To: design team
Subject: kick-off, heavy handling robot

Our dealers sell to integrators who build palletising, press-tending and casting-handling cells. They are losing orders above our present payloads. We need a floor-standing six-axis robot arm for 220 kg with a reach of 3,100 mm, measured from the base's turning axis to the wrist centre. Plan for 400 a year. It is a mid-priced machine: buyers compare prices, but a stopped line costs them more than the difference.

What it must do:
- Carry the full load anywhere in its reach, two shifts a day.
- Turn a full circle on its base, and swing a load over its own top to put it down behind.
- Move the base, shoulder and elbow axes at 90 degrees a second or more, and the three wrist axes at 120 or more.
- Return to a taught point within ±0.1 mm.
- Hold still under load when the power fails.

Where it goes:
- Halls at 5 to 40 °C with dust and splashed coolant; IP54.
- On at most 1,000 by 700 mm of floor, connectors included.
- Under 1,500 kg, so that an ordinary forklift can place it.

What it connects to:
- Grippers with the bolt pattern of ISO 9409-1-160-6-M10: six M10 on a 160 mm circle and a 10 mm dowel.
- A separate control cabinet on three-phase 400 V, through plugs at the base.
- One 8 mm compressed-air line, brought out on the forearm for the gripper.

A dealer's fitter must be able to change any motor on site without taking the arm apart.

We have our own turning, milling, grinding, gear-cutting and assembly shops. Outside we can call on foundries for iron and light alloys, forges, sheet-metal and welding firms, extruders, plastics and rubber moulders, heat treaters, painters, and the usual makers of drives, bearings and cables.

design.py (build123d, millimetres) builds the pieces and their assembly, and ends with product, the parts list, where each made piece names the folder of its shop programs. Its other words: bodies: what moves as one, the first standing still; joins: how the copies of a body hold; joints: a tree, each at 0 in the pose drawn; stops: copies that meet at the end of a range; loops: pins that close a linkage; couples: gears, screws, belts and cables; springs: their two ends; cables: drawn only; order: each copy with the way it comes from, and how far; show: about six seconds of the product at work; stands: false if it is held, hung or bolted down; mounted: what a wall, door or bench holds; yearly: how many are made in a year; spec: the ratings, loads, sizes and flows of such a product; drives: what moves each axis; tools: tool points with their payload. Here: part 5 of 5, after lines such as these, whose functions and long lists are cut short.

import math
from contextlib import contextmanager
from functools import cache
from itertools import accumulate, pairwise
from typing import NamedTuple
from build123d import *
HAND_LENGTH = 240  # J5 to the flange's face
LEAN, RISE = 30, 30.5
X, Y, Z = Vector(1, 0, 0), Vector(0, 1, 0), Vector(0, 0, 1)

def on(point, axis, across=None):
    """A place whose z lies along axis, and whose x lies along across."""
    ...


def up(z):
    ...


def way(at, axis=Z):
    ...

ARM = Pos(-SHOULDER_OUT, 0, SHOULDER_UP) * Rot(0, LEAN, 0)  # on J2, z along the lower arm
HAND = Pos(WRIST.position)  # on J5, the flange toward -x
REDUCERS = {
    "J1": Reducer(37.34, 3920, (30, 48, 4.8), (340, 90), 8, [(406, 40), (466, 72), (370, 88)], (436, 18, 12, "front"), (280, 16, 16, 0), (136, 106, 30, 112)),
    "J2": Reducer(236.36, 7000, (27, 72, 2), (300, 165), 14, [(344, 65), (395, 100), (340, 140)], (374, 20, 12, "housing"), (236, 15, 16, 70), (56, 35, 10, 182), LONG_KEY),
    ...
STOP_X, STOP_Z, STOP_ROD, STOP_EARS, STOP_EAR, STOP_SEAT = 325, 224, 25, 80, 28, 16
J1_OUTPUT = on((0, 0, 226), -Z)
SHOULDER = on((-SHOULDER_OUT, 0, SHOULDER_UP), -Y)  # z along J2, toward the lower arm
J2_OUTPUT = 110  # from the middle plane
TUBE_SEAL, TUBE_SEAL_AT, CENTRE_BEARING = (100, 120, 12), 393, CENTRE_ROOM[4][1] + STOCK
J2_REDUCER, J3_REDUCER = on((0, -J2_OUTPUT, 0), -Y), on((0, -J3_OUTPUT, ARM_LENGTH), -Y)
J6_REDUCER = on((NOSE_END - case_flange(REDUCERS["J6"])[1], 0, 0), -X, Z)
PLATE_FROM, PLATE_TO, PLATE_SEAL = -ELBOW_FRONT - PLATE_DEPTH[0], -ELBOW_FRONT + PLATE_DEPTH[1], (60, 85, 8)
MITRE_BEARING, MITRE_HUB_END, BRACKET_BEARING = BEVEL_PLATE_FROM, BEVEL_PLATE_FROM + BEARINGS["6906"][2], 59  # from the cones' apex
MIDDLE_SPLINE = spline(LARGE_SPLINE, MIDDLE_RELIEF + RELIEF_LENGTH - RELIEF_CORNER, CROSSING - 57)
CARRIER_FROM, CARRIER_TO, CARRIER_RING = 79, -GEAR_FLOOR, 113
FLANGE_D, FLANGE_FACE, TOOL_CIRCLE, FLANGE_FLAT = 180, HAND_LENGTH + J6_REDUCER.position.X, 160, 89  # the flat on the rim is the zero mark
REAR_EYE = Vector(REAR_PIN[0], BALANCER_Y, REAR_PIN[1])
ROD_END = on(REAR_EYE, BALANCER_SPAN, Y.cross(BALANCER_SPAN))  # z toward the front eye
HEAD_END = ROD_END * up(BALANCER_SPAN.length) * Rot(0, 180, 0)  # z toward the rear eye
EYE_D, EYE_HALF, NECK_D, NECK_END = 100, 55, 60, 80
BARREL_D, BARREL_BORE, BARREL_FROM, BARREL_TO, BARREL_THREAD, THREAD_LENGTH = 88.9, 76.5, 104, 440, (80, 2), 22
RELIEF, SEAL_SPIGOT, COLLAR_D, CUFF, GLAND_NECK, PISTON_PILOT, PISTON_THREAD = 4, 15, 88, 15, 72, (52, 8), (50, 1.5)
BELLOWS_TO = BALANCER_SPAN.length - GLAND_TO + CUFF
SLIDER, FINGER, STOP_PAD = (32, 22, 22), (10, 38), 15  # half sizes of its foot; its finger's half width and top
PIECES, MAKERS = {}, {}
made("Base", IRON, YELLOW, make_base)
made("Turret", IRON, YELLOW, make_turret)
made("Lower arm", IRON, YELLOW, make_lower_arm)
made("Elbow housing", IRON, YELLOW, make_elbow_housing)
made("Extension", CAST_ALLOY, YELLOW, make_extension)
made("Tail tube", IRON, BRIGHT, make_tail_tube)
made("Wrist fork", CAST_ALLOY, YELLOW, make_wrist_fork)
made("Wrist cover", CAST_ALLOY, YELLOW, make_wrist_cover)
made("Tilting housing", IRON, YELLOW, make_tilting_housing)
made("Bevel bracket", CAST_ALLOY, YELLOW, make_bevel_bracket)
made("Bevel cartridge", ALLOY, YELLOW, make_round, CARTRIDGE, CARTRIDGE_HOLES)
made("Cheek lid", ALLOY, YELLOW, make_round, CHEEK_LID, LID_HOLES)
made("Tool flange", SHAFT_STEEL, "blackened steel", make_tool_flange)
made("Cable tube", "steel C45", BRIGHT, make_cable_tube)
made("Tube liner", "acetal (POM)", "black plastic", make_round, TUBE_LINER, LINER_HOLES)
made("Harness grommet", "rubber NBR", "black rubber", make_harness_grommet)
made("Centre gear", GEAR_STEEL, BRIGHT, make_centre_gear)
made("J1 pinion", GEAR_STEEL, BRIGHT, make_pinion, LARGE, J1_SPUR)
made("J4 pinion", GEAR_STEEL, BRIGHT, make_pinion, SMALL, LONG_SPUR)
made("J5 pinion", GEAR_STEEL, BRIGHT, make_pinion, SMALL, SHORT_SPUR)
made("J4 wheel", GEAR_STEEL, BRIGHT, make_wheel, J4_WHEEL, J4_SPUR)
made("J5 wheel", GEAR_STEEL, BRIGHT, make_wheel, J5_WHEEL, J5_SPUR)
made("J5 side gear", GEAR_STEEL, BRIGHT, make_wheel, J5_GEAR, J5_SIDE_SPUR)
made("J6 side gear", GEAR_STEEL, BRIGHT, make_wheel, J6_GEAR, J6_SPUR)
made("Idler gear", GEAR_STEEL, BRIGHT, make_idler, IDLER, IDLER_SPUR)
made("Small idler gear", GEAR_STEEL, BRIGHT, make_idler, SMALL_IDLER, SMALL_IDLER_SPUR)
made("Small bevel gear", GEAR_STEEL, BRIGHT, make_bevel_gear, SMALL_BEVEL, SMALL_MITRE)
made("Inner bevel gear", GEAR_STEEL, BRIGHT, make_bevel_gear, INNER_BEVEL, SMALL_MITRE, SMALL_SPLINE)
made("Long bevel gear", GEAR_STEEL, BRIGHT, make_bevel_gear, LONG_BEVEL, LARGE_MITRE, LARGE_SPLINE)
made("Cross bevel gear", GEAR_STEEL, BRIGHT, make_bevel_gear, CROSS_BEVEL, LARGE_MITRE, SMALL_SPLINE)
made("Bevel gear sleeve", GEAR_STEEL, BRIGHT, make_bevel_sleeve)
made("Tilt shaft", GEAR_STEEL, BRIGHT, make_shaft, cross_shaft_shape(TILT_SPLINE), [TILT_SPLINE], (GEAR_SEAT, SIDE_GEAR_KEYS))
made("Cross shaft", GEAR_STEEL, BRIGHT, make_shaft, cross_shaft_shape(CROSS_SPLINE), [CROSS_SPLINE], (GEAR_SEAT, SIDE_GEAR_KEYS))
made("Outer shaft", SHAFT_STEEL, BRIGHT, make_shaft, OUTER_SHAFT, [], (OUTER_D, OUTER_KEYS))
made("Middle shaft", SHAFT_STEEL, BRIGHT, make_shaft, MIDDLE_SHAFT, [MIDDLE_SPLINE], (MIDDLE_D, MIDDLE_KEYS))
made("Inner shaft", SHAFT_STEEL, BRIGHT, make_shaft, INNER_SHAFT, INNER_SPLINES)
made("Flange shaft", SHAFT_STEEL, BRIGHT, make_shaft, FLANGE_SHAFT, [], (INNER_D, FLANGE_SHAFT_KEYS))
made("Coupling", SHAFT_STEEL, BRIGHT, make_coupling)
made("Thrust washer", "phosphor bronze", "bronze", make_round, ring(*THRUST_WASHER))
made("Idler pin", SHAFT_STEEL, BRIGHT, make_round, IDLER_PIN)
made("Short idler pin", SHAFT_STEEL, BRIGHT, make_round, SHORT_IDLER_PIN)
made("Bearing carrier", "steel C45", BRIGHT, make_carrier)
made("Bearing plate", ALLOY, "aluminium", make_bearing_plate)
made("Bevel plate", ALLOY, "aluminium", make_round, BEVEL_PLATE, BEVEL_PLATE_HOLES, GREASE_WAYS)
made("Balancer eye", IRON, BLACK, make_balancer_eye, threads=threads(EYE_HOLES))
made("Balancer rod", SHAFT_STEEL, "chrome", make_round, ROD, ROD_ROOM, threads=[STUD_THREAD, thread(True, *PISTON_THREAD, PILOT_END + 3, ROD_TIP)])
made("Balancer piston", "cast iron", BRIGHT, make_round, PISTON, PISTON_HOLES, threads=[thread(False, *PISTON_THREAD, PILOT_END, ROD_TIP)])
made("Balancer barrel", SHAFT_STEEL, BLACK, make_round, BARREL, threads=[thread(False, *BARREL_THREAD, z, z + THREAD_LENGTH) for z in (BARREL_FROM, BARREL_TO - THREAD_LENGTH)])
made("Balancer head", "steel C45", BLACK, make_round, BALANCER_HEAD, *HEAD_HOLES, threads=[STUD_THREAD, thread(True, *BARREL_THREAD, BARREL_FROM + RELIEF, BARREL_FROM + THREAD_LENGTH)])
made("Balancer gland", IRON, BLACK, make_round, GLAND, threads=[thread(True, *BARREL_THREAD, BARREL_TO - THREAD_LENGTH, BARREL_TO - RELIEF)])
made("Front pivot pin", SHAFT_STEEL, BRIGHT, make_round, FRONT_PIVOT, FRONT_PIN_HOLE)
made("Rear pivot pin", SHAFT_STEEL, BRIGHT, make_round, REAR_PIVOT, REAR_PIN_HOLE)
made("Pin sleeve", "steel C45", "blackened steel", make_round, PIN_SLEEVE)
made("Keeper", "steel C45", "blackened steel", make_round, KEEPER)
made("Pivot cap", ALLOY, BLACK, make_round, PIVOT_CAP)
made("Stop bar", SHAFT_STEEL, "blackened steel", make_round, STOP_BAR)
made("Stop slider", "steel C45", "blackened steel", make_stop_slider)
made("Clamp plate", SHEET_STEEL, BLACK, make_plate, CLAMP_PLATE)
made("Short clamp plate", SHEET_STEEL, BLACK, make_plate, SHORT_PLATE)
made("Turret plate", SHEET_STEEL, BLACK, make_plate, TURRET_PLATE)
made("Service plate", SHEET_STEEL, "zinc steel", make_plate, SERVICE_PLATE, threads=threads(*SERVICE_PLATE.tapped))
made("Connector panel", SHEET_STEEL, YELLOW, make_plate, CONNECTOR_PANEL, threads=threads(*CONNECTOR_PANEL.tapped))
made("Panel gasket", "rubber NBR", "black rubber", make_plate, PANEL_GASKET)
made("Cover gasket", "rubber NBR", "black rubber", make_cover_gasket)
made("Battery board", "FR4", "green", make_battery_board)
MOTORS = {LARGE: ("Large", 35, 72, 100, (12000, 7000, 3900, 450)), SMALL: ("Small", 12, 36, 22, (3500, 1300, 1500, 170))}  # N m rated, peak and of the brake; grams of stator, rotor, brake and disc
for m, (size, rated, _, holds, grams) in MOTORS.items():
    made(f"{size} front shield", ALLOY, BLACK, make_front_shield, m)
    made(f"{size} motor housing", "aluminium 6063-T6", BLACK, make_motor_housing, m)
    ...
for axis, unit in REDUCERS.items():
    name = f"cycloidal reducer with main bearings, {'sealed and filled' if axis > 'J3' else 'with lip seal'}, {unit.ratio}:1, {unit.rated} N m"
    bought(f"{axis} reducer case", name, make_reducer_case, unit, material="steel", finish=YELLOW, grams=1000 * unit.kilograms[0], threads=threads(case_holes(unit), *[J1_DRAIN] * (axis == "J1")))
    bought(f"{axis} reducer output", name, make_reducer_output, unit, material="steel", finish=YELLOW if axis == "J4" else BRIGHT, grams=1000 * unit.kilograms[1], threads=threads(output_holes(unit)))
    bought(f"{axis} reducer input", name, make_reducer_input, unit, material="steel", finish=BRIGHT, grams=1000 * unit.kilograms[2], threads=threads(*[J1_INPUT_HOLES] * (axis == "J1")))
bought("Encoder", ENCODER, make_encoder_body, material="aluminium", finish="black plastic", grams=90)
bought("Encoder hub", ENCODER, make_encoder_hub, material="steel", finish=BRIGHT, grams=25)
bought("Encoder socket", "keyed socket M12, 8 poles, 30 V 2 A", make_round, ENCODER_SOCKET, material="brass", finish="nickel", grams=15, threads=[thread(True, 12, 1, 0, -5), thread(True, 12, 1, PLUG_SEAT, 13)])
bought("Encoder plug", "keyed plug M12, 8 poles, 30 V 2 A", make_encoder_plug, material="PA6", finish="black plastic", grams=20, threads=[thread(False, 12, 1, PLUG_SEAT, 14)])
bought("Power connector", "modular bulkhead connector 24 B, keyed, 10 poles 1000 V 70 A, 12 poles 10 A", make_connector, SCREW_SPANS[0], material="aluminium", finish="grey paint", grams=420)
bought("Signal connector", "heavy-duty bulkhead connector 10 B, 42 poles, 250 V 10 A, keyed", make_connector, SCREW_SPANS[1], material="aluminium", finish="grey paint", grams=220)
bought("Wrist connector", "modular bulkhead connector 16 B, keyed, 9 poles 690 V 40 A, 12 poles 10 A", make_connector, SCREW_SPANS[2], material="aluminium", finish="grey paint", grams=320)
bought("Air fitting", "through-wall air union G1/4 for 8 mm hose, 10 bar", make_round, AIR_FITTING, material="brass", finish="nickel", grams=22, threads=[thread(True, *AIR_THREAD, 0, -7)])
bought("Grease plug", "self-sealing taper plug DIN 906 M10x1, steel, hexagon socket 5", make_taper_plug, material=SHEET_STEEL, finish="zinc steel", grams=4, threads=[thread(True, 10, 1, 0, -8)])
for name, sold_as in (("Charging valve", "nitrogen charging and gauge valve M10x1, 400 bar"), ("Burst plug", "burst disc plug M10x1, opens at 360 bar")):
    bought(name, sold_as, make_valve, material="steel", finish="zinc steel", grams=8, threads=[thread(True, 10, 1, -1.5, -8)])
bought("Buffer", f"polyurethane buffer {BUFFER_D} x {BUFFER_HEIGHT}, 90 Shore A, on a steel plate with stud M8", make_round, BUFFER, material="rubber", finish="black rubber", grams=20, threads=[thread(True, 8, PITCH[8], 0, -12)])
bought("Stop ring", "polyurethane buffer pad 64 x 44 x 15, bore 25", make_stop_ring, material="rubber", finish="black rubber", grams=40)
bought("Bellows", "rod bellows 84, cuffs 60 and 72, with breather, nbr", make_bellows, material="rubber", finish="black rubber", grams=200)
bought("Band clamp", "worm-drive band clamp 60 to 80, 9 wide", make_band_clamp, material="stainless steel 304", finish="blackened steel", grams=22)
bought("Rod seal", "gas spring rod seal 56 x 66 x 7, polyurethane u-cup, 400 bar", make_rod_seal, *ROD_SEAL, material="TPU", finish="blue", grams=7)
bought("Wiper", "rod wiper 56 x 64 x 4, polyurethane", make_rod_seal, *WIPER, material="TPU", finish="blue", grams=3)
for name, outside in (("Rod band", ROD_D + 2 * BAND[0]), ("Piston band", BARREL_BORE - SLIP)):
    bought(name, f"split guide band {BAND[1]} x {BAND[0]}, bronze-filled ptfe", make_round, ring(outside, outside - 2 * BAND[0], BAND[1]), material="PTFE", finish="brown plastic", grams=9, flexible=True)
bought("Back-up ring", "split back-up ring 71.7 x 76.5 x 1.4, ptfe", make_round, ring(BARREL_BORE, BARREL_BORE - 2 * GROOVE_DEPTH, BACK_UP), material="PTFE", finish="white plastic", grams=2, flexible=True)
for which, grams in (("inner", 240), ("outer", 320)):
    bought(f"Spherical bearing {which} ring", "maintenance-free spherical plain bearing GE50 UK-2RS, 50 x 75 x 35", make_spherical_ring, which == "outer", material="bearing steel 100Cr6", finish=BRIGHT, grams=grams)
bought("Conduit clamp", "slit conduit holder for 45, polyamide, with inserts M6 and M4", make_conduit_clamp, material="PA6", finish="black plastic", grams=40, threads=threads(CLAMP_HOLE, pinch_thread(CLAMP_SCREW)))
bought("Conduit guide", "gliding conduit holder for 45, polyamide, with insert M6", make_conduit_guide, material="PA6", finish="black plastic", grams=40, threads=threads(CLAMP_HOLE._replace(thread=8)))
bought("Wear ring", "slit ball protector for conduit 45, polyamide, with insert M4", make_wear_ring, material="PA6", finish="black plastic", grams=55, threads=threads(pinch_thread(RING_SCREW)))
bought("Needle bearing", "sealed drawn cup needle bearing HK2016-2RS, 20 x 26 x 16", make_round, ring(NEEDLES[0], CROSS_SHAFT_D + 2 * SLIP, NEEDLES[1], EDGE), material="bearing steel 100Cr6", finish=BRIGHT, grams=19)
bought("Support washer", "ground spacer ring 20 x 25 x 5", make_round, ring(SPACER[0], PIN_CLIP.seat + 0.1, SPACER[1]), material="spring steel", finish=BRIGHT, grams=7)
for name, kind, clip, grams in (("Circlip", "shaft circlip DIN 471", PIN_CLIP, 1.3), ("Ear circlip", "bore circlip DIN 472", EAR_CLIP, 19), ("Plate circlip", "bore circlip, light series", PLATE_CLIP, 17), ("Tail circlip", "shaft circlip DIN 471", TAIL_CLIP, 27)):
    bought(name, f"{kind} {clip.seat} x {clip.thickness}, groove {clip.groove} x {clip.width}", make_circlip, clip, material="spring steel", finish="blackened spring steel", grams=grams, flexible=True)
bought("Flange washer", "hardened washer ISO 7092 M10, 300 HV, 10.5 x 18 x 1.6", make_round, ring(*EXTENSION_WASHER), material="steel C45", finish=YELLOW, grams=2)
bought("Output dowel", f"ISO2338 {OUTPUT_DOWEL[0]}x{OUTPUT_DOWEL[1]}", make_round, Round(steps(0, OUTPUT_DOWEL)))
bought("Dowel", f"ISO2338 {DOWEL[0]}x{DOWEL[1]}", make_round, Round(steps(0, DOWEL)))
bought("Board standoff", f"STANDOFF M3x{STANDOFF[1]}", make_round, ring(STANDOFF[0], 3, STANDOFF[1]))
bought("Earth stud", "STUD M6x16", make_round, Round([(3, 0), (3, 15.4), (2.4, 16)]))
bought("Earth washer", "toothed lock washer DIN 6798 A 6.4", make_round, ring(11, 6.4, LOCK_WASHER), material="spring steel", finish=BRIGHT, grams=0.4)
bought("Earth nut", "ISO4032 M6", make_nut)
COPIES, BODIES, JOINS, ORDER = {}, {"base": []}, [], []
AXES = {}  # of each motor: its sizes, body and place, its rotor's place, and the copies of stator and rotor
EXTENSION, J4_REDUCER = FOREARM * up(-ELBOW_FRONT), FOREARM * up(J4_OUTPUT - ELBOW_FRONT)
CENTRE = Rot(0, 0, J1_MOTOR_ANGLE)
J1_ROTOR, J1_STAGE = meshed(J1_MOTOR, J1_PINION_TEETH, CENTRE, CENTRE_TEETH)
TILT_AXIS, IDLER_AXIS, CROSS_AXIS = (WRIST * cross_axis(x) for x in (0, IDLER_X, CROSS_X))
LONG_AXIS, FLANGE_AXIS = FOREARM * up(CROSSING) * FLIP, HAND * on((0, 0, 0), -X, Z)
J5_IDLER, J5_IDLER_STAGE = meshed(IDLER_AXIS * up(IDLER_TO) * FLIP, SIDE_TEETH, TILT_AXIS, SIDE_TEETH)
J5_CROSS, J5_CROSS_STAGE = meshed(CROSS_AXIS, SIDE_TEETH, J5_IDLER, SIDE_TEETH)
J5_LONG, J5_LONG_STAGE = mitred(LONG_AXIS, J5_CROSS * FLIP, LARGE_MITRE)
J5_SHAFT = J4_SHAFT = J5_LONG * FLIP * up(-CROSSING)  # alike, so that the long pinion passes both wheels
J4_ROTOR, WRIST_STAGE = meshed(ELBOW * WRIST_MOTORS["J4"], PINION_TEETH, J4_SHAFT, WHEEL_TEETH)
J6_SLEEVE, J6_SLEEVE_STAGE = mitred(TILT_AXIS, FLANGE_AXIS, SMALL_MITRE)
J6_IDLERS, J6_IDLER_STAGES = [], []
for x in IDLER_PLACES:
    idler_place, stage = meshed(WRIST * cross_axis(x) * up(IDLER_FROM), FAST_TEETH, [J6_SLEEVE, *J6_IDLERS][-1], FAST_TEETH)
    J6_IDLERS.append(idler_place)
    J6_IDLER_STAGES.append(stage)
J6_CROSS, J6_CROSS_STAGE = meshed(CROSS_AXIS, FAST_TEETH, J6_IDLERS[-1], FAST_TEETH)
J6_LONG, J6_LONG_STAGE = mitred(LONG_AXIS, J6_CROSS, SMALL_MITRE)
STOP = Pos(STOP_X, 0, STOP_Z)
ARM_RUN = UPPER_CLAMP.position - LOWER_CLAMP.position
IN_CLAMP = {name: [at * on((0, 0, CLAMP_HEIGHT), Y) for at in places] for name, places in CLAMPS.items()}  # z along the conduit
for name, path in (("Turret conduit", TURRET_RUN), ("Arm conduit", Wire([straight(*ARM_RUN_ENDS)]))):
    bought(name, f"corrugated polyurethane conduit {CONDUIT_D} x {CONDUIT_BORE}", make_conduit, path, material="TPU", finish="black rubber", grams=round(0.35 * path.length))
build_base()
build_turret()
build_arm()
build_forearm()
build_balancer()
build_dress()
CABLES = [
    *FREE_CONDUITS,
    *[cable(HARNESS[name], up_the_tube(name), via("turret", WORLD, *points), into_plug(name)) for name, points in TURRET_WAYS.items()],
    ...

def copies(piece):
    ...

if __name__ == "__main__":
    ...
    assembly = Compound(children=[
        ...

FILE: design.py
        *copies("Charging valve"),  # Charging valve
        *copies("Burst plug"),  # Burst plug
        *copies("Buffer"),  # Buffer
        *copies("Stop ring"),  # Stop ring
        *copies("Bellows"),  # Bellows
        *copies("Band clamp"),  # Band clamp
        *copies("Rod seal"),  # Rod seal
        *copies("Wiper"),  # Wiper
        *copies("Rod band"),  # Rod band
        *copies("Piston band"),  # Piston band
        *copies("Back-up ring"),  # Back-up ring
        *copies("Spherical bearing inner ring"),  # Spherical bearing inner ring
        *copies("Spherical bearing outer ring"),  # Spherical bearing outer ring
        *copies("Conduit clamp"),  # Conduit clamp
        *copies("Conduit guide"),  # Conduit guide
        *copies("Wear ring"),  # Wear ring
        *copies("Needle bearing"),  # Needle bearing
        *copies("Support washer"),  # Support washer
        *copies("Circlip"),  # Circlip
        *copies("Ear circlip"),  # Ear circlip
        *copies("Plate circlip"),  # Plate circlip
        *copies("Tail circlip"),  # Tail circlip
        *copies("Flange washer"),  # Flange washer
        *copies("Output dowel"),  # Output dowel
        *copies("Dowel"),  # Dowel
        *copies("Board standoff"),  # Board standoff
        *copies("Earth stud"),  # Earth stud
        *copies("Earth washer"),  # Earth washer
        *copies("Earth nut"),  # Earth nut
        *copies("Turret conduit"),  # Turret conduit
        *copies("Arm conduit"),  # Arm conduit
        *copies("Screw M6x10"),  # Screw M6x10
        *copies("Screw M4x10"),  # Screw M4x10
        *copies("Screw M3x6"),  # Screw M3x6
        *copies("Painted screw M6x16"),  # Painted screw M6x16
        *copies("Shaft seal 100"),  # Shaft seal 100
        *copies("O-ring 146"),  # O-ring 146
        *copies("O-ring 372"),  # O-ring 372
        *copies("Screw M8x30"),  # Screw M8x30
        *copies("Bearing 6824 inner ring"),  # Bearing 6824 inner ring
        *copies("Bearing 6824 outer ring"),  # Bearing 6824 outer ring
        *copies("Screw M12x35"),  # Screw M12x35
        *copies("Screw M16x55"),  # Screw M16x55
        *copies("Screw M5x20"),  # Screw M5x20
        *copies("Shaft seal 40"),  # Shaft seal 40
        *copies("Bearing 6208 inner ring"),  # Bearing 6208 inner ring
        *copies("Bearing 6208 outer ring"),  # Bearing 6208 outer ring
        *copies("Bearing 6206 inner ring"),  # Bearing 6206 inner ring
        *copies("Bearing 6206 outer ring"),  # Bearing 6206 outer ring
        *copies("Screw M6x20"),  # Screw M6x20
        *copies("Key 6x6x20"),  # Key 6x6x20
        *copies("Screw M5x55"),  # Screw M5x55
        *copies("Screw M6x95"),  # Screw M6x95
        *copies("Key 10x8x50"),  # Key 10x8x50
        *copies("O-ring 106"),  # O-ring 106
        *copies("Sunk screw M6x16"),  # Sunk screw M6x16
        *copies("Screw M12x40"),  # Screw M12x40
        *copies("O-ring 273"),  # O-ring 273
        *copies("O-ring 342"),  # O-ring 342
        *copies("Screw M16x90"),  # Screw M16x90
        *copies("O-ring 218"),  # O-ring 218
        *copies("O-ring 266"),  # O-ring 266
        *copies("Screw M12x70"),  # Screw M12x70
        *copies("Screw M12x50"),  # Screw M12x50
        *copies("Shaft seal 38"),  # Shaft seal 38
        *copies("Bearing 6906 inner ring"),  # Bearing 6906 inner ring
        *copies("Bearing 6906 outer ring"),  # Bearing 6906 outer ring
        *copies("Sunk screw M5x14"),  # Sunk screw M5x14
        *copies("O-ring 44"),  # O-ring 44
        *copies("O-ring 151"),  # O-ring 151
        *copies("Screw M10x30"),  # Screw M10x30
        *copies("Bearing 6916 inner ring"),  # Bearing 6916 inner ring
        *copies("Bearing 6916 outer ring"),  # Bearing 6916 outer ring
        *copies("Shaft seal 80"),  # Shaft seal 80
        *copies("O-ring 127"),  # O-ring 127
        *copies("O-ring 148"),  # O-ring 148
        *copies("Screw M10x70"),  # Screw M10x70
        *copies("Painted screw M8x50"),  # Painted screw M8x50
        *copies("O-ring 159"),  # O-ring 159
        *copies("Bearing 6810 inner ring"),  # Bearing 6810 inner ring
        *copies("Bearing 6810 outer ring"),  # Bearing 6810 outer ring
        *copies("O-ring 111"),  # O-ring 111
        *copies("Painted screw M6x20"),  # Painted screw M6x20
        *copies("O-ring 75"),  # O-ring 75
        *copies("Bearing 6908 inner ring"),  # Bearing 6908 inner ring
        *copies("Bearing 6908 outer ring"),  # Bearing 6908 outer ring
        *copies("Key 6x6x14"),  # Key 6x6x14
        *copies("Bearing 6904 inner ring"),  # Bearing 6904 inner ring
        *copies("Bearing 6904 outer ring"),  # Bearing 6904 outer ring
        *copies("Bearing 6004 inner ring"),  # Bearing 6004 inner ring
        *copies("Bearing 6004 outer ring"),  # Bearing 6004 outer ring
        *copies("Painted screw M6x25"),  # Painted screw M6x25
        *copies("O-ring 174"),  # O-ring 174
        *copies("O-ring 206"),  # O-ring 206
        *copies("Screw M10x130"),  # Screw M10x130
        *copies("O-ring 231"),  # O-ring 231
        *copies("Bearing 6912 inner ring"),  # Bearing 6912 inner ring
        *copies("Bearing 6912 outer ring"),  # Bearing 6912 outer ring
        *copies("Shaft seal 60"),  # Shaft seal 60
        *copies("Bearing 6911 inner ring"),  # Bearing 6911 inner ring
        *copies("Bearing 6911 outer ring"),  # Bearing 6911 outer ring
        *copies("Painted screw M10x30"),  # Painted screw M10x30
        *copies("Shaft seal 25"),  # Shaft seal 25
        *copies("Bearing 6205 inner ring"),  # Bearing 6205 inner ring
        *copies("Bearing 6205 outer ring"),  # Bearing 6205 outer ring
        *copies("Bearing 6204 inner ring"),  # Bearing 6204 inner ring
        *copies("Bearing 6204 outer ring"),  # Bearing 6204 outer ring
        *copies("Screw M5x45"),  # Screw M5x45
        *copies("Screw M5x75"),  # Screw M5x75
        *copies("O-ring 102"),  # O-ring 102
        *copies("Sunk screw M5x12"),  # Sunk screw M5x12
        *copies("O-ring 71.5"),  # O-ring 71.5
        *copies("Screw M12x30"),  # Screw M12x30
        *copies("Screw M8x14"),  # Screw M8x14
        *copies("Screw M6x14"),  # Screw M6x14
        *copies("Screw M4x12"),  # Screw M4x12
        *copies("Screw M4x16"),  # Screw M4x16
    ])


# ---------------------------------------------------------------- Motion
def hinge(name, on_body, moves, at, *span):
    return {"name": name, "type": "hinge", "on": on_body, "moves": moves, "at": list(at.position), "axis": list(way(at))} | ({"range": list(span)} if span else {})


def spinning(name, on_body, at):
    return hinge(name, on_body, name, at)


def geared(follows, drive, ratio, *between):
    return {"follows": follows, "drive": drive, "ratio": ratio, "between": list(between)}


def reduced(follows, axis, sense=1):
    return geared(follows, axis, sense * REDUCERS[axis].ratio, f"{axis} reducer input-1", f"{axis} reducer output-1") | {"unit": True}


def drive(axis, stage, speed, **words):
    """The lesser of what the motor gives through the gearing and what the reducer bears."""
    (m, *_, stator, rotor), unit = AXES[axis], REDUCERS[axis]
    rated, peak = (torque * abs(stage) * unit.ratio * EFFICIENCY for torque in MOTORS[m][1:3])
    return {"joint": axis, "by": [stator, rotor], "rated": round(min(rated, unit.rated), -1), "peak": round(min(peak, 2.5 * unit.rated), -1), "speed": speed, "brake": True, **words}


EFFICIENCY, PAYLOAD = 0.85, 220
STOP_TRAVEL = STOP_EARS - STOP_PAD - SLIDER[1]
FOLD = LEAN - RISE
product = {
    "name": "Six-axis handling robot, 220 kg, 3100 mm",
    "yearly": 400,
    "pieces": PIECES,
    "bodies": BODIES,
    "joins": JOINS,

    "joints": [
        hinge("J1", "base", "turret", up(J1_OUTPUT.position.Z), -180, 180),
        hinge("J2", "turret", "arm", SHOULDER * up(J2_OUTPUT), LEAN - 60, LEAN + 80),
        hinge("J3", "arm", "elbow", ARM * J3_REDUCER, -180 - FOLD, 80 - FOLD),
        hinge("J4", "elbow", "fork", J4_REDUCER, -360, 360),
        hinge("J5", "fork", "hand", TILT_AXIS, -125 - RISE, 125 - RISE),
        hinge("J6", "hand", "flange", HAND * J6_REDUCER, -360, 360),
        spinning("centre gear", "turret", CENTRE * up(CENTRE_BEARING)),
        *[spinning(f"{axis} rotor", "fork" if axis == "J6" else body, spun) for axis, (_, body, _, spun, *_) in AXES.items()],
        spinning("outer shaft", "elbow", J4_SHAFT * up(PLATE_FROM)),
        spinning("middle shaft", "fork", J5_SHAFT * up(MIDDLE_SPLINE.end)),
        spinning("cross shaft", "fork", J5_CROSS),
        spinning("J5 idler", "fork", J5_IDLER),
        spinning("tilt shaft", "fork", TILT_AXIS),
        spinning("cross sleeve", "fork", J6_CROSS * up(CARRIER_FROM)),
        *[spinning(f"J6 idler {k}", "fork", at) for k, at in enumerate(J6_IDLERS, 1)],
        spinning("tilt sleeve", "fork", J6_SLEEVE * up(CARRIER_FROM)),
        spinning("flange shaft", "hand", FLANGE_AXIS * up(MITRE_BEARING)),
        hinge("balancer pivot", "turret", "rod", on(REAR_EYE, -Y)),
        {"name": "balancer stroke", "type": "slide", "on": "rod", "moves": "barrel", "at": list((HEAD_END * up(BARREL_TO)).position), "axis": list(way(ROD_END)), "range": [-150, 12]},
        {"name": "conduit glide", "type": "slide", "on": "arm", "moves": "conduit", "at": list(IN_CLAMP["upper"][0].position), "axis": list(-ARM_RUN.normalized()), "range": [LEAN - 60, LEAN + 80]},
        {"name": "J1 stop", "type": "slide", "on": "base", "moves": "stop slider", "at": list(STOP.position), "axis": list(Y), "range": [-STOP_TRAVEL, STOP_TRAVEL]},
    ],
    "stops": [{"joint": "J1 stop", "at": side * STOP_TRAVEL, "between": ["Stop slider-1", f"Stop ring-{k}"]} for k, side in ((1, -1), (2, 1))],
    "loops": [{"between": ["barrel", "arm"], "at": list(HEAD_END.position), "axis": list(Y)}],
    "springs": [{"copy": "Bellows-1", "from": ["rod", list((ROD_END * up(NECK_END - CUFF)).position)], "to": ["barrel", list((ROD_END * up(BELLOWS_TO)).position)]}],
    "couples": [
        reduced("centre gear", "J1"),
        geared("J1 rotor", "centre gear", J1_STAGE, "J1 pinion-1", "Centre gear-1"),
        reduced("J2 rotor", "J2"),
        reduced("J3 rotor", "J3"),
        reduced("outer shaft", "J4"),
        geared("J4 rotor", "outer shaft", WRIST_STAGE, "J4 pinion-1", "J4 wheel-1"),
        reduced("tilt shaft", "J5"),
        geared("J5 idler", "tilt shaft", J5_IDLER_STAGE, "Idler gear-1", "J5 side gear-1"),
        geared("cross shaft", "J5 idler", J5_CROSS_STAGE, "J5 side gear-2", "Idler gear-1"),
        geared("middle shaft", "cross shaft", J5_LONG_STAGE, "Long bevel gear-1", "Cross bevel gear-1"),
        geared("J5 rotor", "middle shaft", WRIST_STAGE, "J5 pinion-1", "J5 wheel-1"),
        reduced("flange shaft", "J6"),
        geared("tilt sleeve", "flange shaft", J6_SLEEVE_STAGE, "Bevel gear sleeve-1", "Small bevel gear-1"),
        geared("J6 idler 1", "tilt sleeve", J6_IDLER_STAGES[0], "Small idler gear-1", "J6 side gear-1"),
        *[geared(f"J6 idler {k + 1}", f"J6 idler {k}", J6_IDLER_STAGES[k], f"Small idler gear-{k + 1}", f"Small idler gear-{k}") for k in (1, 2)],
        geared("cross sleeve", "J6 idler 3", J6_CROSS_STAGE, "J6 side gear-2", "Small idler gear-3"),
        geared("J6 rotor", "cross sleeve", -J6_LONG_STAGE, "Inner bevel gear-1", "Bevel gear sleeve-2"),
        {"follows": "conduit glide", "drive": "J2", "ratio": 1, "cable": True},
    ],
    # At full reach and load J3 holds 6.5 kN m: within its motor's 7.0, and over its reducer's life rating, so it shouldn't work there all day.
    # J2 holds up to 14.5 kN m, of which the balancer leaves its drive 7.0 at most; with the full load swung over backward, 8.5.
    "drives": [drive("J1", J1_STAGE, 120), drive("J2", 1, 100), drive("J3", 1, 100), drive("J4", WRIST_STAGE, 170), drive("J5", WRIST_STAGE, 140, **{"with": "J4"}), drive("J6", 1, 210, **{"with": "J4"})],
    "tools": [{"on": "Tool flange-1", "at": list((FLANGE_AXIS * up(HAND_LENGTH)).position), "payload_kg": PAYLOAD}],
    # The controller stands in a cabinet of its own; its stop circuit cuts the six drives and the brake supply.
    # Motor rail: one drive an axis, 3 x 400 V; 22 A rated and 45 A for two seconds on J1 to J3, 7 A and 20 A on J4 to J6.
    # J1 to J3: 70 A poles of the power connector, 4 mm2 cores, M40 plug, three leads to the winding. J4 to J6: 40 A poles of the wrist connector, 1.5 mm2, M23 plug.
    # Brake rail: 24 V from the cabinet, 1.5 A on J1 to J3 and 0.8 A on J4 to J6, on two cores of the same power cables; two more go to the thermistor.
    # Encoder rail: 5 V, 0.2 A each from its drive, with the data pair. Signal connector, signal cable, encoder plug.
    # Backup rail: 3.6 V, 0.3 mA from the battery board to the signal connector, which keeps the turn counts while the cabinet is off; a diode guards each cell, and 100 ohms limit a short.
    # Earth: the panel's stud, a screw in the base, and a core of each power cable. Air: 8 mm hose from the panel to the elbow's service plate.
    # Each cable runs unbroken from the panel to its plug; those of J3 to J6 and the hose lie side by side in the conduit.
    "cables": CABLES,
    "order": ORDER,
    "show": [
        {"move": {"J1": -35, "J2": 62, "J3": 12, "J5": 46.5}, "seconds": 1.6},
        {"move": {"J2": 72, "J3": 20, "J5": 28.5}, "seconds": 0.6},
        {"move": {"J2": 45, "J3": -5, "J5": 80.5, "J6": 90}, "seconds": 0.9},
        {"move": {"J1": 150, "J4": 90, "J5": 20, "J6": 180}, "seconds": 1.8},
        {"move": {"J1": 0, "J2": 0, "J3": 0, "J4": 0, "J5": 0, "J6": 0}, "seconds": 1.6},
    ],
    "stands": False,
    "mounted": ["Base-1"],
    "spec": {
        "grams": 1345000, "volts": 400, "watts": 8000, "ip": 54,
        "mates": [["Tool flange-1", f"PCD {TOOL_CIRCLE}"]],
        "loads": [{"on": "Tool flange-1", "newtons": round(9.81 * PAYLOAD), "way": [0, 0, -1]}, {"in": "Balancer barrel-1", "bar": 360}],
    },
}
